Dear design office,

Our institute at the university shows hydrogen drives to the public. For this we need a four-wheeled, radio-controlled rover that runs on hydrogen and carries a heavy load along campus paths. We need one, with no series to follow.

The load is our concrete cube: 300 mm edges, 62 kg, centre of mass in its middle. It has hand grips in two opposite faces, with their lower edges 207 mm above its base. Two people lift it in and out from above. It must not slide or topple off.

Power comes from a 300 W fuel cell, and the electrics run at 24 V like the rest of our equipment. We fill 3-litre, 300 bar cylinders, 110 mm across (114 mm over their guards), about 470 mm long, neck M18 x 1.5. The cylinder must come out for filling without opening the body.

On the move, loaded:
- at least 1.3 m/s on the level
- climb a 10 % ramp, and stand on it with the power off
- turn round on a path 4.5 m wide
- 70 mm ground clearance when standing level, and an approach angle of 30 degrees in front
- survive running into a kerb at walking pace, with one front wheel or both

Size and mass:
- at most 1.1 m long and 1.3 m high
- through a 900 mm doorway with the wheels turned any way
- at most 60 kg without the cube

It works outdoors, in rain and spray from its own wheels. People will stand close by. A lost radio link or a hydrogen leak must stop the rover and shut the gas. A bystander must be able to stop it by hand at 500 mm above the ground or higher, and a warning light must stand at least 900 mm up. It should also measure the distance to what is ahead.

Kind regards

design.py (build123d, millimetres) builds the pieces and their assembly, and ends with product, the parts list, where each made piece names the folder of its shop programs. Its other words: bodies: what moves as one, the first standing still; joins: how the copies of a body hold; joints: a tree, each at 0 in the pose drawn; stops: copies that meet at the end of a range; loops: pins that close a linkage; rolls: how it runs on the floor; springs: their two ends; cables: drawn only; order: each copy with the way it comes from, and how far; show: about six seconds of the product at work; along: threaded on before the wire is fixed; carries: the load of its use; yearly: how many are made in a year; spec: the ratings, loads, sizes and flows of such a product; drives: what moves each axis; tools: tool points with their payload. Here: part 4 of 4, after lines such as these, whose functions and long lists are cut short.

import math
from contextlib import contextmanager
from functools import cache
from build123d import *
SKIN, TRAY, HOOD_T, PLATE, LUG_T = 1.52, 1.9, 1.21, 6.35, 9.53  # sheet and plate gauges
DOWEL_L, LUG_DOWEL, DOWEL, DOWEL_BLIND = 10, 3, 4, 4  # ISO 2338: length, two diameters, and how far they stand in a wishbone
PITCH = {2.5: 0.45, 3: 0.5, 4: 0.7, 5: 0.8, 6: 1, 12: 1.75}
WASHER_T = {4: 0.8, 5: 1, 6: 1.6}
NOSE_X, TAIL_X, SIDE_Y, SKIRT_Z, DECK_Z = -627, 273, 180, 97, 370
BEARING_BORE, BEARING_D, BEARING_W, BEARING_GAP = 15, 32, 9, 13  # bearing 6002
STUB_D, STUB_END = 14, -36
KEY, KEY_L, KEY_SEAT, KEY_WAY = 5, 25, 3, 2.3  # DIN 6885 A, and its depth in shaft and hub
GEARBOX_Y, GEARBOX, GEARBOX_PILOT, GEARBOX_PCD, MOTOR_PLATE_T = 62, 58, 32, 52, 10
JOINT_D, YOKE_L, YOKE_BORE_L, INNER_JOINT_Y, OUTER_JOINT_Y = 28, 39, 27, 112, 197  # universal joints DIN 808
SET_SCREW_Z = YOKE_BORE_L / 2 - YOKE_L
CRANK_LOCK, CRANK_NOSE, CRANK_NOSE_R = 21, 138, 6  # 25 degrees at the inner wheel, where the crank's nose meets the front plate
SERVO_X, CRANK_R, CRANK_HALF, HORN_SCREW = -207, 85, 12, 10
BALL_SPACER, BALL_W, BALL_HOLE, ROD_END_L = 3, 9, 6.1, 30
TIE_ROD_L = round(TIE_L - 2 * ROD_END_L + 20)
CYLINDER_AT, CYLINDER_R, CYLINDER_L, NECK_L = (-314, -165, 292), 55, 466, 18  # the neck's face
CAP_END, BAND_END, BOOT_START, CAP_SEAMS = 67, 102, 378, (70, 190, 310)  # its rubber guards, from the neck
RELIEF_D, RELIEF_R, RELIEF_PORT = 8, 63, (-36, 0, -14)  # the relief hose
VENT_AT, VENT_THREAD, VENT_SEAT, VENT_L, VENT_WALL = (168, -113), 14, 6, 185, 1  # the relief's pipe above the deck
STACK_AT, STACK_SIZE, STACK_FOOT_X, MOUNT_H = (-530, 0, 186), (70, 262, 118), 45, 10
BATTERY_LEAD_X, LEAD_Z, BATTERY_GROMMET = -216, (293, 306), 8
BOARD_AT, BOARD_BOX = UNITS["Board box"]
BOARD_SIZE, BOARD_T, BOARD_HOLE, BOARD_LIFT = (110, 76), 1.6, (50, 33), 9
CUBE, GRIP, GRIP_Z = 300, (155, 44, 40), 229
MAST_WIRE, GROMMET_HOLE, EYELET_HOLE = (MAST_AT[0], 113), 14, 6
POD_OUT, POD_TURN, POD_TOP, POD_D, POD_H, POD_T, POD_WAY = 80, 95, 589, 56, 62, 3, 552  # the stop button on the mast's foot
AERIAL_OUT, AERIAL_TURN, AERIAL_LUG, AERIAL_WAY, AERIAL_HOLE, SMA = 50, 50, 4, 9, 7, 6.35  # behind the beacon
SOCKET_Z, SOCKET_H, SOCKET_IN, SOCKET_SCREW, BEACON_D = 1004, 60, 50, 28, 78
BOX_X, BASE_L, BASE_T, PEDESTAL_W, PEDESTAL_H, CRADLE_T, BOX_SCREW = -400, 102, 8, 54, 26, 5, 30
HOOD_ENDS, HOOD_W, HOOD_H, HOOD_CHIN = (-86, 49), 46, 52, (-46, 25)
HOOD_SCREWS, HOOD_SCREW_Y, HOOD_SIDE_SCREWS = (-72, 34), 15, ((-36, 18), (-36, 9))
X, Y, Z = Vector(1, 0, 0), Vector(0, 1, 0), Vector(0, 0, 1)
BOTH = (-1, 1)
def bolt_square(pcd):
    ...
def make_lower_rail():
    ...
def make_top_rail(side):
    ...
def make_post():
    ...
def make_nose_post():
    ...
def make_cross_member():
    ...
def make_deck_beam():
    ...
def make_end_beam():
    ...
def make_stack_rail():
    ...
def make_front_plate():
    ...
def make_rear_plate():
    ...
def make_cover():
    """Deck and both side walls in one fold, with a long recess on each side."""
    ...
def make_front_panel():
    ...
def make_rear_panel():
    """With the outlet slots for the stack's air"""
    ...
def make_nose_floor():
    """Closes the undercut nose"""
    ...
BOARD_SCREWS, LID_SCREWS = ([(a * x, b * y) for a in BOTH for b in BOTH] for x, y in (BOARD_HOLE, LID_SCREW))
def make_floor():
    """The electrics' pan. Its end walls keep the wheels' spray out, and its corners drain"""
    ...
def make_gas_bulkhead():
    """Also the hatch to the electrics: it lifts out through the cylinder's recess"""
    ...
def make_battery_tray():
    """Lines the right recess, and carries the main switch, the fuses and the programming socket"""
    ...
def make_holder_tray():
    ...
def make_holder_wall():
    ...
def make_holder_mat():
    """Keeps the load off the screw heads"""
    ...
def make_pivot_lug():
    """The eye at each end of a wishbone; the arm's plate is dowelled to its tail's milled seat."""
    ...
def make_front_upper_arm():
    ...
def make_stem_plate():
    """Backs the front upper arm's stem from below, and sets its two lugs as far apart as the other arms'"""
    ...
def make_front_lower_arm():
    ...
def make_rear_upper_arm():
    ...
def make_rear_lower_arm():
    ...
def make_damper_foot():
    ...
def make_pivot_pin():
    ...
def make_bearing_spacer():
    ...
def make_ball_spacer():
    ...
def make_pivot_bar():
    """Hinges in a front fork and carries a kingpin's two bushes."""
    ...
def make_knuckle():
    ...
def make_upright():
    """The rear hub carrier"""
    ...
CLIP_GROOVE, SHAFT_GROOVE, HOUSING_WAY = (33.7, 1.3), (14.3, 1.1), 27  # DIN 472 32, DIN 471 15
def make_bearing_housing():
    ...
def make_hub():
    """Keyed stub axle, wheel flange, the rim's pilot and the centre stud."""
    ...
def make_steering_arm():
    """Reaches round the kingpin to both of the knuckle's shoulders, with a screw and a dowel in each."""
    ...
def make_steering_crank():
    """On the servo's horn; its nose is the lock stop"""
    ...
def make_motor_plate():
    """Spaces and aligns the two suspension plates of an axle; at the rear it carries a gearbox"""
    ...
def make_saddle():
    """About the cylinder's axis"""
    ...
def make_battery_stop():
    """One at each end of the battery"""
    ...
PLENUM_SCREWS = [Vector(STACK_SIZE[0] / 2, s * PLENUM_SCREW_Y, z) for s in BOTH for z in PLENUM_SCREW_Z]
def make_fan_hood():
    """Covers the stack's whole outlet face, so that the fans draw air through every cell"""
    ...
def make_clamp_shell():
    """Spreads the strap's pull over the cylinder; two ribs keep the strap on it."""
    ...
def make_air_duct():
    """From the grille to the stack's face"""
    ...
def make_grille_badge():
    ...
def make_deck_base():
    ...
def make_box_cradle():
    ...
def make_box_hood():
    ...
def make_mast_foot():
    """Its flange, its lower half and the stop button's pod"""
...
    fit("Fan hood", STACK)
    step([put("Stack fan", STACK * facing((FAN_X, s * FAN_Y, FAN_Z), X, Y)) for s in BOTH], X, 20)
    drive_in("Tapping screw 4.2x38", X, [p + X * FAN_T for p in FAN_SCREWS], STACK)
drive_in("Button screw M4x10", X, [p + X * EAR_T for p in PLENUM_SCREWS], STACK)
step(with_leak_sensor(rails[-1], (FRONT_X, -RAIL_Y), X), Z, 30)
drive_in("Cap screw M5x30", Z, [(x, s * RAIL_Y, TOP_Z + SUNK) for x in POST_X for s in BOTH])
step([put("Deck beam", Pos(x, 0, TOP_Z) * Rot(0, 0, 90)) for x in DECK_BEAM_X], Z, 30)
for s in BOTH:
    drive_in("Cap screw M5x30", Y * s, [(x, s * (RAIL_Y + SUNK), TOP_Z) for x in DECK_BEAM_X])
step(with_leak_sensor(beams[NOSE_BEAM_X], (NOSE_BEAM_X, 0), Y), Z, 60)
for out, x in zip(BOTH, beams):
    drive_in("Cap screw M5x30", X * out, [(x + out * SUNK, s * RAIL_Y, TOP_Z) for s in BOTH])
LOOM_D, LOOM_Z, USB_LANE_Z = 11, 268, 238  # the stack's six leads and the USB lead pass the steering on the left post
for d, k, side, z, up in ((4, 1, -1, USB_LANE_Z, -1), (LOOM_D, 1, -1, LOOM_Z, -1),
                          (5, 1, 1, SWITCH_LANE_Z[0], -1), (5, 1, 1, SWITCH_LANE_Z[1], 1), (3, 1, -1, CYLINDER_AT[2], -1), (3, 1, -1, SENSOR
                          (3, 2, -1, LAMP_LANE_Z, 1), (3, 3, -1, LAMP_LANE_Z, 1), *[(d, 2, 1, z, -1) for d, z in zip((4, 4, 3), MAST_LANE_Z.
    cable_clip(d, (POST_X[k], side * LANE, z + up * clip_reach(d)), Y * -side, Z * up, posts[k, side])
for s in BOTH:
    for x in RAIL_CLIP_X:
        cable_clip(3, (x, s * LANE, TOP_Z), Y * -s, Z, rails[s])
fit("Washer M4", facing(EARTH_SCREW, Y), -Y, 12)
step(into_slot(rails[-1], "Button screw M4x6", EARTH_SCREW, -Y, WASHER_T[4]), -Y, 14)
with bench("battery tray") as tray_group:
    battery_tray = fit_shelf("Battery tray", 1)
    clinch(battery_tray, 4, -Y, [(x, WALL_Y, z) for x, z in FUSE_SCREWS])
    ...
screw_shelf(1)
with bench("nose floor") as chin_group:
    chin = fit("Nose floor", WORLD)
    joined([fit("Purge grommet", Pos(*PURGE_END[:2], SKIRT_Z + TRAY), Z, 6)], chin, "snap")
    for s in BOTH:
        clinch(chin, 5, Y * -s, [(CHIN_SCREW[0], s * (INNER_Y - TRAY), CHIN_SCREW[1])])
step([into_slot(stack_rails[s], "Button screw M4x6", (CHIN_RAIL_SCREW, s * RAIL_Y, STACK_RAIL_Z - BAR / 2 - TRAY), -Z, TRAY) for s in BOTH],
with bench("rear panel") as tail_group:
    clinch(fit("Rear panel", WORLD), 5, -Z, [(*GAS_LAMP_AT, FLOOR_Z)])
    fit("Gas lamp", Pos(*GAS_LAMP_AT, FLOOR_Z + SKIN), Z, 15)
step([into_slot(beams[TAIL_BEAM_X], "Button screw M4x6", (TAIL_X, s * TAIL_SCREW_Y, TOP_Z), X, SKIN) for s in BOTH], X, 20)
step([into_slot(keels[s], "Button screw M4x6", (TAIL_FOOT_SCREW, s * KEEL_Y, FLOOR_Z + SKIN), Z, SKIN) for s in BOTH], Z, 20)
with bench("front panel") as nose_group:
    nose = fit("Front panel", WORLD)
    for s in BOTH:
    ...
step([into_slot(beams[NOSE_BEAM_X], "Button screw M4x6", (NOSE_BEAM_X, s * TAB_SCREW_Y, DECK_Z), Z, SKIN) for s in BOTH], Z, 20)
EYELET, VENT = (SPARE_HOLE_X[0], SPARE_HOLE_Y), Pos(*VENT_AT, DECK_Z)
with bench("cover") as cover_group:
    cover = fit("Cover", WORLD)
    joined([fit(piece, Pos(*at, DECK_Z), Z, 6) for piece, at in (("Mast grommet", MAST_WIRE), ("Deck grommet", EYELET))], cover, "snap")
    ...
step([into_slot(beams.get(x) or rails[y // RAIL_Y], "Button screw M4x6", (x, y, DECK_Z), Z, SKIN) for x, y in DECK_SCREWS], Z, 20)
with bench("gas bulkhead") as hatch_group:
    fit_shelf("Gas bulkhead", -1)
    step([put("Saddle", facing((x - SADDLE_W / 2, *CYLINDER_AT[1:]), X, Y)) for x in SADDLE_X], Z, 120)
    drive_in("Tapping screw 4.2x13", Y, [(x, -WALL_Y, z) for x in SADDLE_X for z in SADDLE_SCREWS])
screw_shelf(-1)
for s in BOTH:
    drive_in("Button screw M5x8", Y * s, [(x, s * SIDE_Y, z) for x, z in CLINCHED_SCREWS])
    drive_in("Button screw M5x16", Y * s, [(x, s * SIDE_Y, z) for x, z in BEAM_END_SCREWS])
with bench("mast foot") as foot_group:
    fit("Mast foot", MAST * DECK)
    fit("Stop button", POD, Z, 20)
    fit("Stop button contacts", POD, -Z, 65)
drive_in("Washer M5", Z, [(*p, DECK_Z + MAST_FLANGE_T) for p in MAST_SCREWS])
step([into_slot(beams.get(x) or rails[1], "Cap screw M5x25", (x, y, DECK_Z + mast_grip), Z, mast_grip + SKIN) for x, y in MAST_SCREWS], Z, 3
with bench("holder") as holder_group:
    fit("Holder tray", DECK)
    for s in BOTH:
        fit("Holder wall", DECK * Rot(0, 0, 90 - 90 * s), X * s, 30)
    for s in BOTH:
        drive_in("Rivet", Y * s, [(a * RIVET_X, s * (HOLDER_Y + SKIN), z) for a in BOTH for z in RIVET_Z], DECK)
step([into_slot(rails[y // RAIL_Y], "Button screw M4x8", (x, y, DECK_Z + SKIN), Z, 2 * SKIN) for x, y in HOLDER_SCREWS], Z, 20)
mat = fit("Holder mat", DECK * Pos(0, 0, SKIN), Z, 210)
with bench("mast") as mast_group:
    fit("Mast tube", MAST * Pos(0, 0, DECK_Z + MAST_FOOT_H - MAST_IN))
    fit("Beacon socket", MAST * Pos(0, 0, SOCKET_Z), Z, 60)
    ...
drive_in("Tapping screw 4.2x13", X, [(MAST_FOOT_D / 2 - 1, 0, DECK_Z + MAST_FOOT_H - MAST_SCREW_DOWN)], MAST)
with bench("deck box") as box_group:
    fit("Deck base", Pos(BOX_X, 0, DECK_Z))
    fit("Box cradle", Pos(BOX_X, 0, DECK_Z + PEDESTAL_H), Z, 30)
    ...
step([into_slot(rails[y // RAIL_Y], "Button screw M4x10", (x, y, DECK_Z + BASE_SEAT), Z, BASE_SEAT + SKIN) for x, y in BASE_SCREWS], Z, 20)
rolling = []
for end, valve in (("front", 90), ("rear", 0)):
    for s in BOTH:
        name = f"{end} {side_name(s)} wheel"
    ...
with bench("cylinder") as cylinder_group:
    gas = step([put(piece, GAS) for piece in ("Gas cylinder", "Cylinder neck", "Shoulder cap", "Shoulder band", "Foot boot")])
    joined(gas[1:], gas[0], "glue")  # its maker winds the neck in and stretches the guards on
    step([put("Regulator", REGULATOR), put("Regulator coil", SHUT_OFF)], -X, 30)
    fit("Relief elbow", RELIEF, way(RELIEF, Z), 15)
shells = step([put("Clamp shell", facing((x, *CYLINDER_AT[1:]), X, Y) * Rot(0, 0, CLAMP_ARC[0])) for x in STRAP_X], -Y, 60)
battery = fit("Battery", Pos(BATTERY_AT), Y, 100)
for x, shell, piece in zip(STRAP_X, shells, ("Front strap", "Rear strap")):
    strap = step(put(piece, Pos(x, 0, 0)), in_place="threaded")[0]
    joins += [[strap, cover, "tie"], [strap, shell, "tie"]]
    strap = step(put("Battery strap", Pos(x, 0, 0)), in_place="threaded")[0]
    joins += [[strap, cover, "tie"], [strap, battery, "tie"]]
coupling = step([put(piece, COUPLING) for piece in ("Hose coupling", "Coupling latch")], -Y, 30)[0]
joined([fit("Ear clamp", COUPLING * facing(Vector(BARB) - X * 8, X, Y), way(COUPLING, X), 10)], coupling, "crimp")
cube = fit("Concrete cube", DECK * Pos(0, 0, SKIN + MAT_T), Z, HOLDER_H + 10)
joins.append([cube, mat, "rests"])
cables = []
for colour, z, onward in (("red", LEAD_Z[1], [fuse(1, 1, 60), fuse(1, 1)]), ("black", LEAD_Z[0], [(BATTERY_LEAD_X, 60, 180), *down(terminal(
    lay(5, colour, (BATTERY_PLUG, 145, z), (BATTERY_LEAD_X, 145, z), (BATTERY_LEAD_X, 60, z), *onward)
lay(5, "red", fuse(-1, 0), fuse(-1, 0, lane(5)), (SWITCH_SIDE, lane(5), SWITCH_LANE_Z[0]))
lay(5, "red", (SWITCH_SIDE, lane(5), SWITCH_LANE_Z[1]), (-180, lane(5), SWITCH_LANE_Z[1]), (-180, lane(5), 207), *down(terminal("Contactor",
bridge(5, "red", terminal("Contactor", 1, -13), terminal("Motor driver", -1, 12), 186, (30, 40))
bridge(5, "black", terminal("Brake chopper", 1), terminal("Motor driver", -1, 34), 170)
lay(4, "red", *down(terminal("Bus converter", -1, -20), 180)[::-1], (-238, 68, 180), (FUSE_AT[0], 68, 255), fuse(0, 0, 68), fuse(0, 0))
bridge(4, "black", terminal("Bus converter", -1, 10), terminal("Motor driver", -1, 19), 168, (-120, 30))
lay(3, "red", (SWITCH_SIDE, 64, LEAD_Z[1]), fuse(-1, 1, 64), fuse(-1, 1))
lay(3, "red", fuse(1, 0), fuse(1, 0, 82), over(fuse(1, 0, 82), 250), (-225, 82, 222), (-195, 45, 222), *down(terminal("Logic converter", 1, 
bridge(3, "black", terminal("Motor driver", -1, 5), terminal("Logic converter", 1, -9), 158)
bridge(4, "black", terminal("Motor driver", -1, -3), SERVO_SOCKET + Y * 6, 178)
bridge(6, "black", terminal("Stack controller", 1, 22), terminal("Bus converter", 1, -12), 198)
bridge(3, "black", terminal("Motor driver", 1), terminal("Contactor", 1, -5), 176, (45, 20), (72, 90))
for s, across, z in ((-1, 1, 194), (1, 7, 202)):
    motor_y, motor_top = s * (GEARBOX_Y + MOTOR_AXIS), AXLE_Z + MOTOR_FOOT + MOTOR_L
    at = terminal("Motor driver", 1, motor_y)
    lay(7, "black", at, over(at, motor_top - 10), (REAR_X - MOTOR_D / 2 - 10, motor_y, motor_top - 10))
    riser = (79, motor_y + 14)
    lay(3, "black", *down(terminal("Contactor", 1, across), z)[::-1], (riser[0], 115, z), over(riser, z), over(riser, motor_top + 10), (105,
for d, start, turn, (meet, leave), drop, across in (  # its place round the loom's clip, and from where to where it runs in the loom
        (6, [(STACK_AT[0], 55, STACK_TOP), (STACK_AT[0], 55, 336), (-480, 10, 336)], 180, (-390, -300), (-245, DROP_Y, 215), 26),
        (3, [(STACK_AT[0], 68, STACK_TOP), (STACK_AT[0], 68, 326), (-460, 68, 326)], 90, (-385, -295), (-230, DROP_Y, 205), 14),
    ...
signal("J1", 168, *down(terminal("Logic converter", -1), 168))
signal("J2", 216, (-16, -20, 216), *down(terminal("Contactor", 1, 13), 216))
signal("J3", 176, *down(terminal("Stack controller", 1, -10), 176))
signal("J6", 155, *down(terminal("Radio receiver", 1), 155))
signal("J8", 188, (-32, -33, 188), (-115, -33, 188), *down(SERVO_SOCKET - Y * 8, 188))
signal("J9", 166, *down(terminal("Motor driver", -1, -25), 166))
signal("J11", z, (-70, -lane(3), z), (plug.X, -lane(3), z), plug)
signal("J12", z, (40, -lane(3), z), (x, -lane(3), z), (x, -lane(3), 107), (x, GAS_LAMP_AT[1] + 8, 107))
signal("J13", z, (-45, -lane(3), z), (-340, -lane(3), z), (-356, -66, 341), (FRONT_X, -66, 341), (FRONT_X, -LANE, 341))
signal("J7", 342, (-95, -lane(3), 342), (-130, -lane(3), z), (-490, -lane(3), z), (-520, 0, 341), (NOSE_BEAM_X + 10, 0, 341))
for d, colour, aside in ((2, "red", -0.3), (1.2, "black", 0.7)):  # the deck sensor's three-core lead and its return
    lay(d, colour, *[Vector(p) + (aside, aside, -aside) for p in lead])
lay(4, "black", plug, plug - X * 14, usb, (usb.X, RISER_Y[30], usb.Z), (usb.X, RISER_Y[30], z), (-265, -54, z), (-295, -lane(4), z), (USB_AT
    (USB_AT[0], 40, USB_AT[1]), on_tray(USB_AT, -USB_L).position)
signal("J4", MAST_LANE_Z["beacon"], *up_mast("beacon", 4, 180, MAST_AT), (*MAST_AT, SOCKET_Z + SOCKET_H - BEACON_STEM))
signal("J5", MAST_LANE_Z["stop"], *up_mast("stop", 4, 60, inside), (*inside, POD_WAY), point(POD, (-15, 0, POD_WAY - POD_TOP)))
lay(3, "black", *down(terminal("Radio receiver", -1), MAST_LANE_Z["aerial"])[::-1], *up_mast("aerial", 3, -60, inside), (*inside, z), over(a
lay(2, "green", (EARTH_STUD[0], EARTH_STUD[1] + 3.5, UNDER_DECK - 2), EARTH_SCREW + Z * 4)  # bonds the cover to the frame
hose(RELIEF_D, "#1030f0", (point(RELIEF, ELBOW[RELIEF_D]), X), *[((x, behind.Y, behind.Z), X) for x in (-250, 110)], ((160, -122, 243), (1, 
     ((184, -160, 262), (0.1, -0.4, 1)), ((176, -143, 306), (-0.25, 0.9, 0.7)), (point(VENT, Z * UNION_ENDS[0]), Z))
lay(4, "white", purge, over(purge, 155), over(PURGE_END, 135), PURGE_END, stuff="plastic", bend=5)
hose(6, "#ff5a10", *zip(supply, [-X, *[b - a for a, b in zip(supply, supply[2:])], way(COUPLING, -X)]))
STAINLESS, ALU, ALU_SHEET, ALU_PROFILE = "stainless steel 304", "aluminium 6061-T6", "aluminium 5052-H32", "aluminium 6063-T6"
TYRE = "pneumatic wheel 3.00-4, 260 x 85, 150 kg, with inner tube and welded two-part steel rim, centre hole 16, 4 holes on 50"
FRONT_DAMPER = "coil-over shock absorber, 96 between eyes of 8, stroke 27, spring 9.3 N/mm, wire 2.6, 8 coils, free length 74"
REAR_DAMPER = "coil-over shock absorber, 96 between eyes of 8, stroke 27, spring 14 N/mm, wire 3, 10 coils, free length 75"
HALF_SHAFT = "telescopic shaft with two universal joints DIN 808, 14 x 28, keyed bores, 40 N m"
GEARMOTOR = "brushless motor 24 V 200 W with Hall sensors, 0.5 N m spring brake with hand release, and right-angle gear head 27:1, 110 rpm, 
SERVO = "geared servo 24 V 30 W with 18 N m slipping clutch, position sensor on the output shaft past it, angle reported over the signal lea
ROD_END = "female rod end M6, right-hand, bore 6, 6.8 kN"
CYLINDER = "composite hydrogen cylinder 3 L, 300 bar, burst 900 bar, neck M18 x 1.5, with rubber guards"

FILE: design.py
FUEL_CELL = "air-cooled PEM fuel cell stack 36 V 300 W with thermistor and status lamp"
STOP_BUTTON = "latching emergency stop mushroom button 22 mm with two NC contacts 24 V 10 A, sealed IP67"
MAIN_SWITCH = "battery main switch 22 mm, 48 V 50 A, sealed and ignition-protected"
BEACON = "amber LED beacon 12 V 5 W for a 40 mm pole, IP67"
REGULATOR_UNIT = "hydrogen regulator 300 bar to 0.5 bar with relief valve and normally closed solenoid shut-off 12 V 2 W in its inlet, IP65, M18 x 1.5, outlet for 6 mm hose"
QUICK_COUPLING = "elbow quick coupling G1/8 with barb for 6 x 4 hose, self-sealing, with thumb latch"
UNION = "bulkhead union for 8 mm tube, push-in to compression, M14 x 1, with lock nut"
USB_SOCKET = "panel USB socket 5 V for a 22 mm hole, IP67, with cap, nut and lead"
AERIAL_UNIT = "stud-mount dipole antenna 2.4 GHz with nut and 1.5 m coaxial lead, IP67"


def made(folder, material, finish):
    return {"folder": folder, "material": material, "finish": finish}


def bought(name, material=None, finish=None, grams=None, **more):
    return {key: value for key, value in dict(bought=name, material=material, finish=finish, grams=grams, **more).items() if value}


def tapped(d, start, end, pitch=None, male=False):
    return {"male": male, "d": d, "pitch": pitch or PITCH[d], "from": listed(start), "to": listed(end)}


STACK_THREADS = [tapped(6, LAMP_SEAT, LAMP_SEAT + Y * 9), *[tapped(4, p, p - X * 8) for p in PLENUM_SCREWS], *[tapped(PORT_D, p, p - Y * 9 * s, PORT_PITCH) for s, p in PORTS.items()]]
BOX_THREADS = [*[tapped(4, (*p, BOARD_BOX[2]), (*p, BOARD_BOX[2] - 10)) for p in LID_SCREWS], *[tapped(3, (*p, BOARD_LIFT), (*p, BOARD_LIFT - 6)) for p in BOARD_SCREWS]]
SENSOR_THREADS = [*[tapped(4, (s * BOX_SCREW, 0, 0), (s * BOX_SCREW, 0, 10)) for s in BOTH],
                  *[tapped(2.5, (x, s * HOOD_SCREW_Y, HOOD_H - HOOD_T), (x, s * HOOD_SCREW_Y, HOOD_H - HOOD_T - 5)) for x in HOOD_SCREWS for s in BOTH],
                  *[tapped(2.5, (x, s * (HOOD_W / 2 - HOOD_T), z), (x, s * (HOOD_W / 2 - HOOD_T - 5), z)) for x, z in HOOD_SIDE_SCREWS for s in BOTH]]


def copies(piece, shape):
    return [Compound(shape.wrapped.Moved(at.wrapped)) for at in places[piece]]


if __name__ == "__main__":
    assembly = Compound(children=[
        *copies("Lower rail", make_lower_rail()),  # Lower rail
        *copies("Top rail", make_top_rail(-1)),  # Top rail
        *copies("Right top rail", make_top_rail(1)),  # Right top rail
        *copies("Post", make_post()),  # Post
        *copies("Nose post", make_nose_post()),  # Nose post
        *copies("Cross member", make_cross_member()),  # Cross member
        *copies("Deck beam", make_deck_beam()),  # Deck beam
        *copies("End beam", make_end_beam()),  # End beam
        *copies("Stack rail", make_stack_rail()),  # Stack rail
        *copies("Front plate", make_front_plate()),  # Front plate
        *copies("Rear plate", make_rear_plate()),  # Rear plate
        *copies("Cover", make_cover()),  # Cover
        *copies("Front panel", make_front_panel()),  # Front panel
        *copies("Rear panel", make_rear_panel()),  # Rear panel
        *copies("Holder tray", make_holder_tray()),  # Holder tray
        *copies("Holder wall", make_holder_wall()),  # Holder wall
        *copies("Nose floor", make_nose_floor()),  # Nose floor
        *copies("Floor", make_floor()),  # Floor
        *copies("Gas bulkhead", make_gas_bulkhead()),  # Gas bulkhead
        *copies("Battery tray", make_battery_tray()),  # Battery tray
        *copies("Holder mat", make_holder_mat()),  # Holder mat
        *copies("Pivot lug", make_pivot_lug()),  # Pivot lug
        *copies("Front upper arm", make_front_upper_arm()),  # Front upper arm
        *copies("Stem plate", make_stem_plate()),  # Stem plate
        *copies("Front lower arm", make_front_lower_arm()),  # Front lower arm
        *copies("Rear upper arm", make_rear_upper_arm()),  # Rear upper arm
        *copies("Rear lower arm", make_rear_lower_arm()),  # Rear lower arm
        *copies("Damper foot", make_damper_foot()),  # Damper foot
        *copies("Pivot bar", make_pivot_bar()),  # Pivot bar
        *copies("Knuckle", make_knuckle()),  # Knuckle
        *copies("Upright", make_upright()),  # Upright
        *copies("Bearing housing", make_bearing_housing()),  # Bearing housing
        *copies("Steering arm", make_steering_arm()),  # Steering arm
        *copies("Steering crank", make_steering_crank()),  # Steering crank
        *copies("Motor plate", make_motor_plate()),  # Motor plate
        *copies("Pivot pin", make_pivot_pin()),  # Pivot pin
        *copies("Bearing spacer", make_bearing_spacer()),  # Bearing spacer
        *copies("Ball spacer", make_ball_spacer()),  # Ball spacer
        *copies("Hub", make_hub()),  # Hub
        *copies("Saddle", make_saddle()),  # Saddle
        *copies("Battery stop", make_battery_stop()),  # Battery stop
        *copies("Box cradle", make_box_cradle()),  # Box cradle
        *copies("Clamp shell", make_clamp_shell()),  # Clamp shell
        *copies("Air duct", make_air_duct()),  # Air duct
        *copies("Fan hood", make_fan_hood()),  # Fan hood
        *copies("Mast foot", make_mast_foot()),  # Mast foot
        *copies("Beacon socket", make_beacon_socket()),  # Beacon socket
        *copies("Grille badge", make_grille_badge()),  # Grille badge
        *copies("Deck base", make_deck_base()),  # Deck base
        *copies("Box hood", make_box_hood()),  # Box hood
        *copies("Mast tube", make_mast_tube()),  # Mast tube
        *copies("Vent pipe", make_vent_pipe()),  # Vent pipe
        *copies("Control board", make_control_board()),  # Control board
        *copies("Tyre", make_tyre()),  # Tyre
        *copies("Inner tube", make_inner_tube()),  # Inner tube
        *copies("Rim half", make_rim_half()),  # Rim half
        *copies("Front damper body", make_damper_body()),  # Front damper body
        *copies("Front damper rod", make_damper_rod()),  # Front damper rod
        *copies("Front damper spring", make_damper_spring(2.6, 8)),  # Front damper spring
        *copies("Rear damper body", make_damper_body()),  # Rear damper body
        *copies("Rear damper rod", make_damper_rod()),  # Rear damper rod
        *copies("Rear damper spring", make_damper_spring(3, 10)),  # Rear damper spring
        *copies("Shaft yoke", make_shaft_yoke()),  # Shaft yoke
        *copies("Shaft cross", make_shaft_cross()),  # Shaft cross
        *copies("Shaft sleeve", make_shaft_sleeve()),  # Shaft sleeve
        *copies("Shaft slider", make_shaft_slider()),  # Shaft slider
        *copies("Gearbox", make_gearbox()),  # Gearbox
        *copies("Gearbox output", make_gearbox_output()),  # Gearbox output
        *copies("Drive motor", make_drive_motor()),  # Drive motor
        *copies("Motor brake", make_motor_brake()),  # Motor brake
        *copies("Brake lever", make_brake_lever()),  # Brake lever
        *copies("Servo case", make_servo_case()),  # Servo case
        *copies("Servo horn", make_servo_horn()),  # Servo horn
        *copies("Rod end", make_rod_end()),  # Rod end
        *copies("Rod end ball", make_rod_end_ball()),  # Rod end ball
        *copies("Gas cylinder", make_gas_cylinder()),  # Gas cylinder
        *copies("Cylinder neck", make_cylinder_neck()),  # Cylinder neck
        *copies("Shoulder cap", make_cylinder_cap(NECK_L, CAP_END, CAP_SEAMS)),  # Shoulder cap
        *copies("Shoulder band", make_cylinder_cap(CAP_END, BAND_END)),  # Shoulder band
        *copies("Foot boot", make_cylinder_cap(BOOT_START, CYLINDER_L + 2)),  # Foot boot
        *copies("Regulator", make_regulator()),  # Regulator
        *copies("Regulator coil", make_regulator_coil()),  # Regulator coil
        *copies("Fuel cell stack", make_fuel_cell_stack()),  # Fuel cell stack
        *copies("Stack fan", make_stack_fan()),  # Stack fan
        *copies("Gas valve", make_gas_valve()),  # Gas valve
        *copies("Status lamp", make_status_lamp()),  # Status lamp
        *copies("Gas lamp", make_gas_lamp()),  # Gas lamp
        *copies("Hose coupling", make_hose_coupling()),  # Hose coupling
        *copies("Coupling latch", make_coupling_latch()),  # Coupling latch
        *copies("Ear clamp", make_ear_clamp()),  # Ear clamp
        *copies("Vent union", make_vent_union()),  # Vent union
        *copies("Vent union nut", make_thin_nut(VENT_THREAD, 17, 4)),  # Vent union nut
        *copies("Vent cap", make_vent_cap()),  # Vent cap
        *copies("Stack mount M4", make_stack_mount()),  # Stack mount M4
        *copies("Bus converter", make_unit("Bus converter")),  # Bus converter
        *copies("Brake chopper", make_unit("Brake chopper")),  # Brake chopper
        *copies("Fuse holder", make_fuse_holder()),  # Fuse holder
        *copies("Contactor", make_unit("Contactor")),  # Contactor
        *copies("Stack controller", make_unit("Stack controller")),  # Stack controller
        *copies("Logic converter", make_unit("Logic converter")),  # Logic converter
        *copies("Radio receiver", make_unit("Radio receiver")),  # Radio receiver
        *copies("Aerial", make_aerial()),  # Aerial
        *copies("Aerial nut", make_thin_nut(SMA, 8, 2)),  # Aerial nut
        *copies("Board box", make_board_box()),  # Board box
        *copies("Box lid", make_box_lid()),  # Box lid
        *copies("USB socket", make_usb_socket()),  # USB socket
        *copies("USB socket nut", make_thin_nut(22, 27, 4)),  # USB socket nut
        *copies("Motor driver", make_motor_driver()),  # Motor driver
        *copies("Battery", make_battery()),  # Battery
        *copies("Leak sensor", make_leak_sensor()),  # Leak sensor
        *copies("Stop button", make_panel_switch(40)),  # Stop button
        *copies("Stop button contacts", make_switch_block(POD_T)),  # Stop button contacts
        *copies("Main switch", make_panel_switch(30)),  # Main switch
        *copies("Main switch contacts", make_switch_block(TRAY)),  # Main switch contacts
        *copies("Deck sensor", make_deck_sensor()),  # Deck sensor
        *copies("Beacon base", make_beacon_base()),  # Beacon base
        *copies("Beacon lens", make_beacon_lens()),  # Beacon lens
        *copies("Beacon dome", make_beacon_dome()),  # Beacon dome
        *copies("Concrete cube", make_concrete_cube()),  # Concrete cube
        *copies("Front strap", make_cylinder_strap(180, 0)),  # Front strap
        *copies("Rear strap", make_cylinder_strap(STRAP_ARC[1], 36)),  # Rear strap
        *copies("Battery strap", make_battery_strap()),  # Battery strap
        *copies("Cap screw M4x20", make_cap_screw(4, 20)),  # Cap screw M4x20
        *copies("Cap screw M5x16", make_cap_screw(5, 16)),  # Cap screw M5x16
        *copies("Cap screw M5x18", make_cap_screw(5, 18)),  # Cap screw M5x18
        *copies("Cap screw M5x20", make_cap_screw(5, 20)),  # Cap screw M5x20
        *copies("Cap screw M5x25", make_cap_screw(5, 25)),  # Cap screw M5x25
        *copies("Cap screw M5x30", make_cap_screw(5, 30)),  # Cap screw M5x30
        *copies("Cap screw M6x20", make_cap_screw(6, 20)),  # Cap screw M6x20
        *copies("Low head screw M6x30", make_low_head_screw(30)),  # Low head screw M6x30
        *copies("Set screw M5x5", make_set_screw()),  # Set screw M5x5
        *copies("Button screw M2.5x5", make_button_screw(2.5, 5)),  # Button screw M2.5x5
        *copies("Button screw M3x6", make_button_screw(3, 6)),  # Button screw M3x6
        *copies("Button screw M4x6", make_button_screw(4, 6)),  # Button screw M4x6
        *copies("Button screw M4x8", make_button_screw(4, 8)),  # Button screw M4x8
        *copies("Button screw M4x10", make_button_screw(4, 10)),  # Button screw M4x10
        *copies("Button screw M4x12", make_button_screw(4, 12)),  # Button screw M4x12
        *copies("Button screw M4x16", make_button_screw(4, 16)),  # Button screw M4x16
        *copies("Button screw M5x8", make_button_screw(5, 8)),  # Button screw M5x8
        *copies("Button screw M5x16", make_button_screw(5, 16)),  # Button screw M5x16
        *copies("Tapping screw 2.2x6.5", make_tapping_screw(2.2, 6.5)),  # Tapping screw 2.2x6.5
        *copies("Tapping screw 4.2x13", make_tapping_screw(4.2, 13)),  # Tapping screw 4.2x13
        *copies("Tapping screw 4.2x38", make_tapping_screw(4.2, 38)),  # Tapping screw 4.2x38
        *copies("Shoulder screw 8x10", make_shoulder_screw(8, 10)),  # Shoulder screw 8x10
        *copies("Shoulder screw 8x12", make_shoulder_screw(8, 12)),  # Shoulder screw 8x12
        *copies("Shoulder screw 8x16", make_shoulder_screw(8, 16)),  # Shoulder screw 8x16
        *copies("Lock nut M4", make_lock_nut(4)),  # Lock nut M4
        *copies("Lock nut M6", make_lock_nut(6)),  # Lock nut M6

        *copies("Lock nut M12", make_lock_nut(12)),  # Lock nut M12
        *copies("Jam nut", make_thin_nut(6, 10, 3)),  # Jam nut
        *copies("Slot nut M4", make_slot_nut(4)),  # Slot nut M4
        *copies("Slot nut M5", make_slot_nut(5)),  # Slot nut M5
        *copies("Clinch nut M4", make_clinch_nut(4)),  # Clinch nut M4
        *copies("Clinch nut M5", make_clinch_nut(5)),  # Clinch nut M5
        *copies("Wheel washer", make_ring(13, 24, 2.5)),  # Wheel washer
        *copies("Bearing outer ring", make_ring(20.5, BEARING_D, BEARING_W)),  # Bearing outer ring
        *copies("Bearing inner ring", make_ring(BEARING_BORE, 20.4, BEARING_W)),  # Bearing inner ring
        *copies("Dowel 3x10", make_rod(LUG_DOWEL, 0, DOWEL_L)),  # Dowel 3x10
        *copies("Dowel 4x10", make_rod(DOWEL, 0, DOWEL_L)),  # Dowel 4x10
        *copies("Key", make_key()),  # Key
        *copies("Tie rod", make_rod(6, -TIE_ROD_L, 0)),  # Tie rod
        *copies("E-clip", make_open_ring(6, 12, 0.7, 5.3)),  # E-clip
        *copies("Bore circlip", make_open_ring(27.3, CLIP_GROOVE[0], 1.2, 6.6)),  # Bore circlip
        *copies("Shaft circlip", make_open_ring(SHAFT_GROOVE[0], 18.7, 1, 3.3)),  # Shaft circlip
        *copies("Kingpin bush", make_bush(7.5)),  # Kingpin bush
        *copies("Pivot bush", make_bush(10)),  # Pivot bush
        *copies("Mast grommet", make_grommet(GROMMET_HOLE, 10, SKIN)),  # Mast grommet
        *copies("Deck grommet", make_grommet(EYELET_HOLE, 4, SKIN)),  # Deck grommet
        *copies("Purge grommet", make_grommet(EYELET_HOLE, 4, TRAY)),  # Purge grommet
        *copies("Battery grommet", make_grommet(BATTERY_GROMMET, 5, TRAY)),  # Battery grommet
        *copies("Cable clip 3", make_cable_clip(3)),  # Cable clip 3
        *copies("Cable clip 4", make_cable_clip(4)),  # Cable clip 4
        *copies("Cable clip 5", make_cable_clip(5)),  # Cable clip 5
        *copies("Cable clip 11", make_cable_clip(LOOM_D)),  # Cable clip 11
        *copies("Washer M4", make_ring(4.3, 9, WASHER_T[4])),  # Washer M4
        *copies("Washer M5", make_ring(5.3, 10, WASHER_T[5])),  # Washer M5
        *copies("Washer M6", make_ring(6.4, 12, WASHER_T[6])),  # Washer M6
        *copies("Purge elbow", make_push_in_elbow(4, 10.5)),  # Purge elbow
        *copies("Relief elbow", make_push_in_elbow(RELIEF_D, 15)),  # Relief elbow
        *copies("Rivet", make_rivet()),  # Rivet
    ])

product = {
    "name": "Four-wheeled hydrogen fuel cell rover",
    "yearly": 1,  # a university's prototype
    "pieces": {
        "Lower rail": made("lower_rail", ALU_PROFILE, "black anodised"),
        "Top rail": made("top_rail", ALU_PROFILE, "black anodised"),
        "Right top rail": made("right_top_rail", ALU_PROFILE, "black anodised"),
        "Post": made("post", ALU_PROFILE, "black anodised"),
        "Nose post": made("nose_post", ALU_PROFILE, "black anodised"),
        "Cross member": made("cross_member", ALU_PROFILE, "black anodised"),
        "Deck beam": made("deck_beam", ALU_PROFILE, "black anodised"),
        "End beam": made("end_beam", ALU_PROFILE, "black anodised"),
        "Stack rail": made("stack_rail", ALU_PROFILE, "black anodised"),
        "Front plate": made("front_plate", ALU, "black anodised"),
        "Rear plate": made("rear_plate", ALU, "black anodised"),
        "Cover": made("cover", STAINLESS, "stainless steel"),
        "Front panel": made("front_panel", STAINLESS, "stainless steel"),
        "Rear panel": made("rear_panel", STAINLESS, "stainless steel"),
        "Holder tray": made("holder_tray", STAINLESS, "stainless steel"),
        "Holder wall": made("holder_wall", STAINLESS, "stainless steel"),
        "Nose floor": made("nose_floor", ALU_SHEET, "black anodised"),
        "Floor": made("floor", ALU_SHEET, "black anodised"),
        "Gas bulkhead": made("gas_bulkhead", ALU_SHEET, "black anodised"),
        "Battery tray": made("battery_tray", ALU_SHEET, "black anodised"),
        "Holder mat": made("holder_mat", "rubber EPDM", "black rubber"),
        "Pivot lug": made("pivot_lug", ALU, "aluminium"),
        "Front upper arm": made("front_upper_arm", ALU, "aluminium"),
        "Stem plate": made("stem_plate", ALU, "black anodised"),
        "Front lower arm": made("front_lower_arm", ALU, "aluminium"),
        "Rear upper arm": made("rear_upper_arm", ALU, "aluminium"),
        "Rear lower arm": made("rear_lower_arm", ALU, "aluminium"),
        "Damper foot": made("damper_foot", ALU, "aluminium"),
        "Pivot bar": made("pivot_bar", ALU, "aluminium"),
        "Knuckle": made("knuckle", ALU, "aluminium"),
        "Upright": made("upright", ALU, "aluminium"),
        "Bearing housing": made("bearing_housing", ALU, "aluminium"),
        "Steering arm": made("steering_arm", ALU, "aluminium"),
        "Steering crank": made("steering_crank", ALU, "aluminium"),
        "Motor plate": made("motor_plate", ALU, "aluminium"),
        "Pivot pin": made("pivot_pin", "stainless steel 420", "stainless steel"),
        "Bearing spacer": made("bearing_spacer", "stainless steel 303", "stainless steel"),
        "Ball spacer": made("ball_spacer", "stainless steel 303", "stainless steel"),
        "Hub": made("hub", "steel C45", "zinc steel"),
        "Saddle": made("saddle", "PETG", "black plastic"),
        "Battery stop": made("battery_stop", "PETG", "black plastic"),
        "Box cradle": made("box_cradle", "PETG", "black plastic"),
        "Clamp shell": made("clamp_shell", "PA12", "black plastic"),
        "Air duct": made("air_duct", "PA12", "black plastic"),
        "Fan hood": made("fan_hood", "PA12", "black plastic"),
        "Mast foot": made("mast_foot", "PA12", "black plastic"),
        "Beacon socket": made("beacon_socket", "PA12", "black plastic"),
        "Grille badge": made("grille_badge", "PETG", "#2a8fd0 plastic"),
        "Deck base": made("deck_base", "PETG", "#45c8e6 plastic"),
        "Box hood": made("box_hood", ALU_SHEET, "black paint"),
        "Mast tube": made("mast_tube", ALU_PROFILE, "black paint"),
        "Vent pipe": made("vent_pipe", "stainless steel 316", "stainless steel"),
        "Control board": made("control_board", "FR4", "green plastic"),
        "Tyre": bought(TYRE, "rubber", "black rubber", 850),
        "Inner tube": bought(TYRE, "butyl rubber", "black rubber", 190, flexible=True),
        "Rim half": bought(TYRE, "steel", "#c4c6cc paint", 219),
        "Front damper body": bought(FRONT_DAMPER, "aluminium", "aluminium", 24),
        "Front damper rod": bought(FRONT_DAMPER, "steel", "chrome", 16),
        "Front damper spring": bought(FRONT_DAMPER, "spring steel", "blackened steel", 24),
        "Rear damper body": bought(REAR_DAMPER, "aluminium", "aluminium", 24),
        "Rear damper rod": bought(REAR_DAMPER, "steel", "chrome", 16),
        "Rear damper spring": bought(REAR_DAMPER, "spring steel", "blackened steel", 34),
        "Shaft yoke": bought(HALF_SHAFT, "steel", "blackened steel", 115, threads=[tapped(5, (0, JOINT_D / 2, SET_SCREW_Z), (0, STUB_D / 2 + KEY_WAY, SET_SCREW_Z))]),
        "Shaft cross": bought(HALF_SHAFT, "steel", "blackened steel", 24),
        "Shaft sleeve": bought(HALF_SHAFT, "steel", "blackened steel", 135),
        "Shaft slider": bought(HALF_SHAFT, "steel", "blackened steel", 105),
        "Gearbox": bought(GEARMOTOR, "aluminium", "#1f3fd0 paint", 850, threads=[tapped(5, (*p, 0), (*p, -12)) for p in bolt_square(GEARBOX_PCD)]),
        "Gearbox output": bought(GEARMOTOR, "steel", "steel", 95),
        "Drive motor": bought(GEARMOTOR, "steel", "black paint", 1000),
        "Motor brake": bought(GEARMOTOR, "steel", "zinc steel", 220),
        "Brake lever": bought(GEARMOTOR, "steel", "red paint", 60),
        "Servo case": bought(SERVO, "aluminium", "black paint", 520),
        "Servo horn": bought(SERVO, "steel", "steel", 55, threads=[tapped(4, (*p, 0), (*p, -HORN_T)) for p in bolt_square(2 * HORN_SCREW)]),
        "Rod end": bought(ROD_END, "zinc steel", "zinc steel", 19.6, threads=[tapped(6, (0, 0, -ROD_END_L), (0, 0, 12 - ROD_END_L))]),
        "Rod end ball": bought(ROD_END, "bearing steel", "chrome", 5.4),
        "Gas cylinder": bought(CYLINDER, "carbon fibre composite", "#5d5a70 paint", 1700),
        "Cylinder neck": bought(CYLINDER, "aluminium", "aluminium", 90, threads=[tapped(18, (0, 0, 0), (0, 0, 16), 1.5)]),
        "Shoulder cap": bought(CYLINDER, "rubber", "#e01828 plastic", 45),
        "Shoulder band": bought(CYLINDER, "rubber", "#30343e plastic", 25),
        "Foot boot": bought(CYLINDER, "rubber", "#30343e plastic", 80),
        "Regulator": bought(REGULATOR_UNIT, "aluminium", "aluminium", 330, threads=[tapped(18, (0, 0, 0), (0, 0, 14), 1.5, True), tapped(PORT_D, RELIEF_PORT, Vector(RELIEF_PORT) + X * 8, PORT_PITCH)]),
        "Regulator coil": bought(REGULATOR_UNIT, "steel", "black plastic", 50),
        "Fuel cell stack": bought(FUEL_CELL, "graphite plates, aluminium frame", "black paint", 2500, threads=STACK_THREADS),
        "Stack fan": bought("fan 80 x 80 x 25, 12 V 3 W, IP68", "PBT", "black plastic", 85),
        "Gas valve": bought("hydrogen solenoid valve G1/8, normally closed, 12 V 2 W, IP65", "stainless steel", "black paint", 90, threads=[tapped(PORT_D, (0, 0, VALVE_L), (0, 0, VALVE_L - 9), PORT_PITCH), tapped(PORT_D, (0, 0, 0), (0, 0, -7), PORT_PITCH, True)]),
        "Status lamp": bought(FUEL_CELL, "PC", "green plastic", 8, threads=[tapped(6, (0, 0, 0), (0, 0, -7), male=True)]),
        "Gas lamp": bought("blue LED lamp 12 V 0.3 W, IP67, M5 stud", "PC", "#1848ff plastic", 7, threads=[tapped(5, (0, 0, 0), (0, 0, -6), male=True)]),
        "Hose coupling": bought(QUICK_COUPLING, "acetal", "white plastic", 10, threads=[tapped(PORT_D, (0, 0, 0), (0, 0, -7), PORT_PITCH, True)]),
        "Coupling latch": bought(QUICK_COUPLING, "stainless steel", "stainless steel", 6),
        "Ear clamp": bought("single-ear hose clamp 7 mm, closes to 5.8, stainless", "stainless steel", "stainless steel", 1.3),
        "Vent union": bought(UNION, "stainless steel 316", "stainless steel", 42, threads=[tapped(VENT_THREAD, (0, 0, 0), (0, 0, -14), 1, True)]),
        "Vent union nut": bought(UNION, "stainless steel 316", "stainless steel", 3, threads=[tapped(VENT_THREAD, (0, 0, 0), (0, 0, 4), 1)]),
        "Vent cap": bought("vent cap with insect screen for 8 mm tube, crimp-on", "stainless steel 316", "stainless steel", 9),
        "Stack mount M4": bought("rubber buffer mount 15 x 10 M4, stud 5 mm and tapped hole", "rubber", "black rubber", 6, threads=[tapped(4, (0, 0, 0), (0, 0, -5), male=True), tapped(4, (0, 0, MOUNT_H), (0, 0, MOUNT_H - 6))]),
        "Bus converter": bought("DC-DC converter 30 to 60 V in, 27.6 V 9 A out, current-limited, with reverse diode, potted IP67", "aluminium", "aluminium", 380),
        "Brake chopper": bought("brake chopper 24 V with built-in resistor, clamps at 28.6 V, 300 W for 60 s, potted IP67", "aluminium", "aluminium", 240),
        "Fuse holder": bought("panel fuse holder with lid, IP67, with 40 A main, 15 A charging and 3 A logic blade fuses", "PA6", "black plastic", 75),
        "Contactor": bought("sealed DC contactor 50 A with auxiliary contact and terminal boots, coil 12 V 3 W", "PA6", "grey plastic", 170),
        "Stack controller": bought("fuel cell controller 12 V for a 300 W stack, with enable input and valve, fan and purge outputs, IP65", "ABS", "black plastic", 400),
        "Logic converter": bought("DC-DC converter 24 V to 12 V 3 A, potted IP67", "aluminium", "aluminium", 60),
        "Radio receiver": bought("radio control receiver 2.4 GHz, 5 V, with failsafe and antenna socket, IP67", "ABS", "black plastic", 15),
        "Aerial": bought(AERIAL_UNIT, "TPE", "black plastic", 14, threads=[tapped(SMA, (0, 0, 0), (0, 0, -AERIAL_STUD), 0.706, True)]),
        "Aerial nut": bought(AERIAL_UNIT, "brass", "nickel", 0.4, threads=[tapped(SMA, (0, 0, 0), (0, 0, 2), 0.706)]),
        "Board box": bought("enclosure 150 x 100 x 50, IP66, with ears, threaded inserts and 14 sealing cable entries", "PC", "grey plastic", 165, threads=BOX_THREADS),
        "Box lid": bought("lid 150 x 100 with foamed-in gasket for an IP66 enclosure", "PC", "grey plastic", 70),
        "USB socket": bought(USB_SOCKET, "PA6", "black plastic", 16, threads=[tapped(22, (0, 0, 0), (0, 0, -14), 1.5, True)]),
        "USB socket nut": bought(USB_SOCKET, "PA6", "black plastic", 1.2, threads=[tapped(22, (0, 0, 0), (0, 0, 4), 1.5)]),
        "Motor driver": bought("dual brushless motor driver 24 V, 2 x 20 A, with Hall inputs, brake output and a 5 A fused auxiliary output, potted IP65", "aluminium", "#1f3fd0 paint", 380),
        "Battery": bought("LiFePO4 battery pack 25.6 V 10 Ah, 40 A, splash-proof, with protection board and thermistor", "ABS", "#1f3fd0 plastic", 2600),
        "Leak sensor": bought("hydrogen leak sensor 5 V, 0 to 4 percent as 0.5 to 4.5 V, IP67 with gas-permeable membrane", "ABS", "grey plastic", 20),
        "Stop button": bought(STOP_BUTTON, "PA6", "red plastic", 28, threads=[tapped(22, (0, 0, 0), (0, 0, -14), 1.5, True)]),
        "Stop button contacts": bought(STOP_BUTTON, "PA6", "grey plastic", 32, threads=[tapped(22, (0, 0, -POD_T), (0, 0, -14), 1.5)]),
        "Main switch": bought(MAIN_SWITCH, "PA6", "black plastic", 25, threads=[tapped(22, (0, 0, 0), (0, 0, -14), 1.5, True)]),
        "Main switch contacts": bought(MAIN_SWITCH, "PA6", "grey plastic", 60, threads=[tapped(22, (0, 0, -TRAY), (0, 0, -14), 1.5)]),
        "Deck sensor": bought("laser distance sensor 5 V 1 W, IP67", "ABS", "black plastic", 190, threads=SENSOR_THREADS),
        "Beacon base": bought(BEACON, "PA6", "black plastic", 90, threads=[tapped(4, (0, 17.8, SOCKET_SCREW - SOCKET_H), (0, 7.8, SOCKET_SCREW - SOCKET_H))]),
        "Beacon lens": bought(BEACON, "PC", "#ff8a00 plastic", 50),
        "Beacon dome": bought(BEACON, "PC", "clear", 65),
        "Concrete cube": bought("concrete cube 300 mm with hand grips", "concrete", "#dedcd6 paint", 62000, prop=True),
        "Front strap": bought("webbing strap 25 mm with tensioning buckle and keeper, front", "fabric webbing", "black cloth", 22, flexible=True),
        "Rear strap": bought("webbing strap 25 mm with tensioning buckle and keeper, rear", "fabric webbing", "black cloth", 22, flexible=True),
        "Battery strap": bought("webbing strap 25 mm with tensioning buckle", "fabric webbing", "black cloth", 16, flexible=True),
        "Cap screw M4x20": bought("ISO4762 M4x20", finish="stainless steel"),
        "Cap screw M5x16": bought("ISO4762 M5x16", finish="stainless steel"),
        "Cap screw M5x18": bought("ISO4762 M5x18", finish="stainless steel"),
        "Cap screw M5x20": bought("ISO4762 M5x20", finish="stainless steel"),
        "Cap screw M5x25": bought("ISO4762 M5x25", finish="stainless steel"),
        "Cap screw M5x30": bought("ISO4762 M5x30", finish="stainless steel"),
        "Cap screw M6x20": bought("ISO4762 M6x20", finish="stainless steel"),
        "Low head screw M6x30": bought("low head cap screw DIN 7984 M6 x 30, A2", "stainless steel", "stainless steel", 7.2, threads=[tapped(6, (0, 0, -12), (0, 0, -30), male=True)]),
        "Set screw M5x5": bought("ISO4026 M5x5"),
        "Button screw M2.5x5": bought("ISO7380 M2.5x5", finish="stainless steel"),
        "Button screw M3x6": bought("ISO7380 M3x6", finish="stainless steel"),
        "Button screw M4x6": bought("ISO7380 M4x6", finish="stainless steel"),
        "Button screw M4x8": bought("ISO7380 M4x8", finish="stainless steel"),
        "Button screw M4x10": bought("ISO7380 M4x10", finish="stainless steel"),
        "Button screw M4x12": bought("ISO7380 M4x12", finish="stainless steel"),
        "Button screw M4x16": bought("ISO7380 M4x16", finish="stainless steel"),
        "Button screw M5x8": bought("ISO7380 M5x8", finish="stainless steel"),
        "Button screw M5x16": bought("ISO7380 M5x16", finish="stainless steel"),
        "Tapping screw 2.2x6.5": bought("TAPPING 2.2x6.5"),
        "Tapping screw 4.2x13": bought("TAPPING 4.2x13"),
        "Tapping screw 4.2x38": bought("TAPPING 4.2x38"),
        "Shoulder screw 8x10": bought("shoulder screw 8 x 10, M6, ISO 7379, 12.9, with locking patch", "alloy steel 12.9", "blackened steel", 11.1, threads=[tapped(6, (0, 0, 0), (0, 0, -11), male=True)]),
        "Shoulder screw 8x12": bought("shoulder screw 8 x 12, M6, ISO 7379, 12.9, with locking patch", "alloy steel 12.9", "blackened steel", 11.9, threads=[tapped(6, (0, 0, 0), (0, 0, -11), male=True)]),
        "Shoulder screw 8x16": bought("shoulder screw 8 x 16, M6, ISO 7379, 12.9, with locking patch", "alloy steel 12.9", "blackened steel", 13.5, threads=[tapped(6, (0, 0, 0), (0, 0, -11), male=True)]),
        "Lock nut M4": bought("ISO10511 M4"),
        "Lock nut M6": bought("ISO7040 M6"),
        "Lock nut M12": bought("ISO7040 M12"),
        "Jam nut": bought("ISO4035 M6"),
        "Slot nut M4": bought("T-slot nut for profile, slot 5, M4, drop-in with ball, steel", "mild steel", "zinc steel", 2.4, threads=[tapped(4, (0, 0, 0.8), (0, 0, -3.7))]),
        "Slot nut M5": bought("T-slot nut for profile, slot 5, M5, drop-in with ball, steel", "mild steel", "zinc steel", 2.2, threads=[tapped(5, (0, 0, 0.8), (0, 0, -3.7))]),
        "Clinch nut M4": bought("CLINCH M4"),
        "Clinch nut M5": bought("CLINCH M5"),
        "Wheel washer": bought("ISO7089 M12"),
        "Bearing outer ring": bought("BEARING 6002"),
        "Bearing inner ring": bought("BEARING 6002"),
        "Dowel 3x10": bought("ISO2338 3x10"),
        "Dowel 4x10": bought("ISO2338 4x10"),
        "Key": bought("parallel key DIN6885 A 5 x 5 x 25, steel C45", "steel C45", "bright steel", 4.7),
        "Tie rod": bought(f"ROD M6x{TIE_ROD_L}"),
        "E-clip": bought("DIN6799 6"),
        "Bore circlip": bought("bore circlip DIN 472 32 x 1.2, groove 33.7 x 1.3", "spring steel", "blackened spring steel", 2.3, flexible=True),
        "Shaft circlip": bought("shaft circlip DIN 471 15 x 1, groove 14.3 x 1.1", "spring steel", "blackened spring steel", 0.7, flexible=True),
        "Kingpin bush": bought("flanged plain bush 8 x 10 x 7.5, flange 15, plastic", "filled pa6 with solid lubricant", "#c9bd8a plastic", 0.45),
        "Pivot bush": bought("flanged plain bush 8 x 10 x 10, flange 15, plastic", "filled pa6 with solid lubricant", "#c9bd8a plastic", 0.5),
        "Mast grommet": bought("rubber grommet for a 14 mm hole, 14 x 10, 1.5 mm panel", "rubber", "black rubber", 1.06, flexible=True),
        "Deck grommet": bought("rubber grommet for a 6 mm hole, 6 x 4, 1.5 mm panel", "rubber", "black rubber", 0.23, flexible=True),
        "Purge grommet": bought("rubber grommet for a 6 mm hole, 6 x 4, 2 mm panel", "rubber", "black rubber", 0.25, flexible=True),
        "Battery grommet": bought("rubber grommet for an 8 mm hole, 8 x 5, 2 mm panel", "rubber", "black rubber", 0.5, flexible=True),
        "Cable clip 3": bought("nylon P-clip 3 mm, 10 wide, M4, black", "pa6", "black plastic", 0.5),
        "Cable clip 4": bought("nylon P-clip 4 mm, 10 wide, M4, black", "pa6", "black plastic", 0.55),
        "Cable clip 5": bought("nylon P-clip 5 mm, 10 wide, M4, black", "pa6", "black plastic", 0.6),
        "Cable clip 11": bought("nylon P-clip 11 mm, 10 wide, M4, black", "pa6", "black plastic", 1),
        "Washer M4": bought("ISO7089 M4"),
        "Washer M5": bought("ISO7089 M5"),
        "Washer M6": bought("ISO7089 M6"),
        "Purge elbow": bought("push-in elbow G1/8, 4 mm tube, swivelling, 10 bar", "brass", "nickel", 12, threads=[tapped(PORT_D, (0, 0, 0), (0, 0, -6), PORT_PITCH, True)]),
        "Relief elbow": bought("swivelling push-in elbow G1/8 for 8 mm hose, FKM seals, 16 bar", "brass", "nickel", 14, threads=[tapped(PORT_D, (0, 0, 0), (0, 0, -6), PORT_PITCH, True)]),
        "Rivet": bought("rivet 4 x 6, dome head, stainless, set flush in a countersink", "stainless steel", "stainless steel", 0.8, set=True),
    },
    "bodies": bodies,
    "joins": joins,
    "joints": joints,
    "loops": loops,
    "stops": stops,
    "springs": springs,
    "drives": drives,
    "rolls": {"along": [-1, 0, 0], "wheels": rolling, "driven_by": "rear left wheel"},
    "tools": [{"on": mat, "at": [0, 0, DECK_Z + CUBE / 2], "payload_kg": 62}],
    "carries": [{"on": [mat], "newtons": 610}],
    "cables": cables,
    "order": [*members.values(), *prepared, *order],
    "show": [{"light": True, "seconds": 0.5},
             {"move": {"rear left output": 220, "rear right output": 220}, "seconds": 1.5},
             {"move": {"steering": round(CRANK_LOCK - CRANK_POSE - 1)}, "seconds": 1},
             {"move": {"steering": round(1 - CRANK_LOCK - CRANK_POSE)}, "seconds": 1},
             {"move": {"steering": round(-CRANK_POSE), "front left suspension": 6, "rear right suspension": 5}, "seconds": 1},
             {"move": {"rear left output": 560, "rear right output": 560, "front left suspension": 0, "rear right suspension": 0}, "seconds": 1.5}],
    "spec": {"grams": 48000, "volts": 24, "watts": 300,
             "flows": [{"of": "hydrogen", "bar": 1, "in": listed(point(VENT, Z * (UNION_ENDS[0] + 1))), "out": listed(point(VENT, (5, 0, VENT_SEAT + VENT_L + VENT_CAP_HOLE))), "bore": 4}]},
}
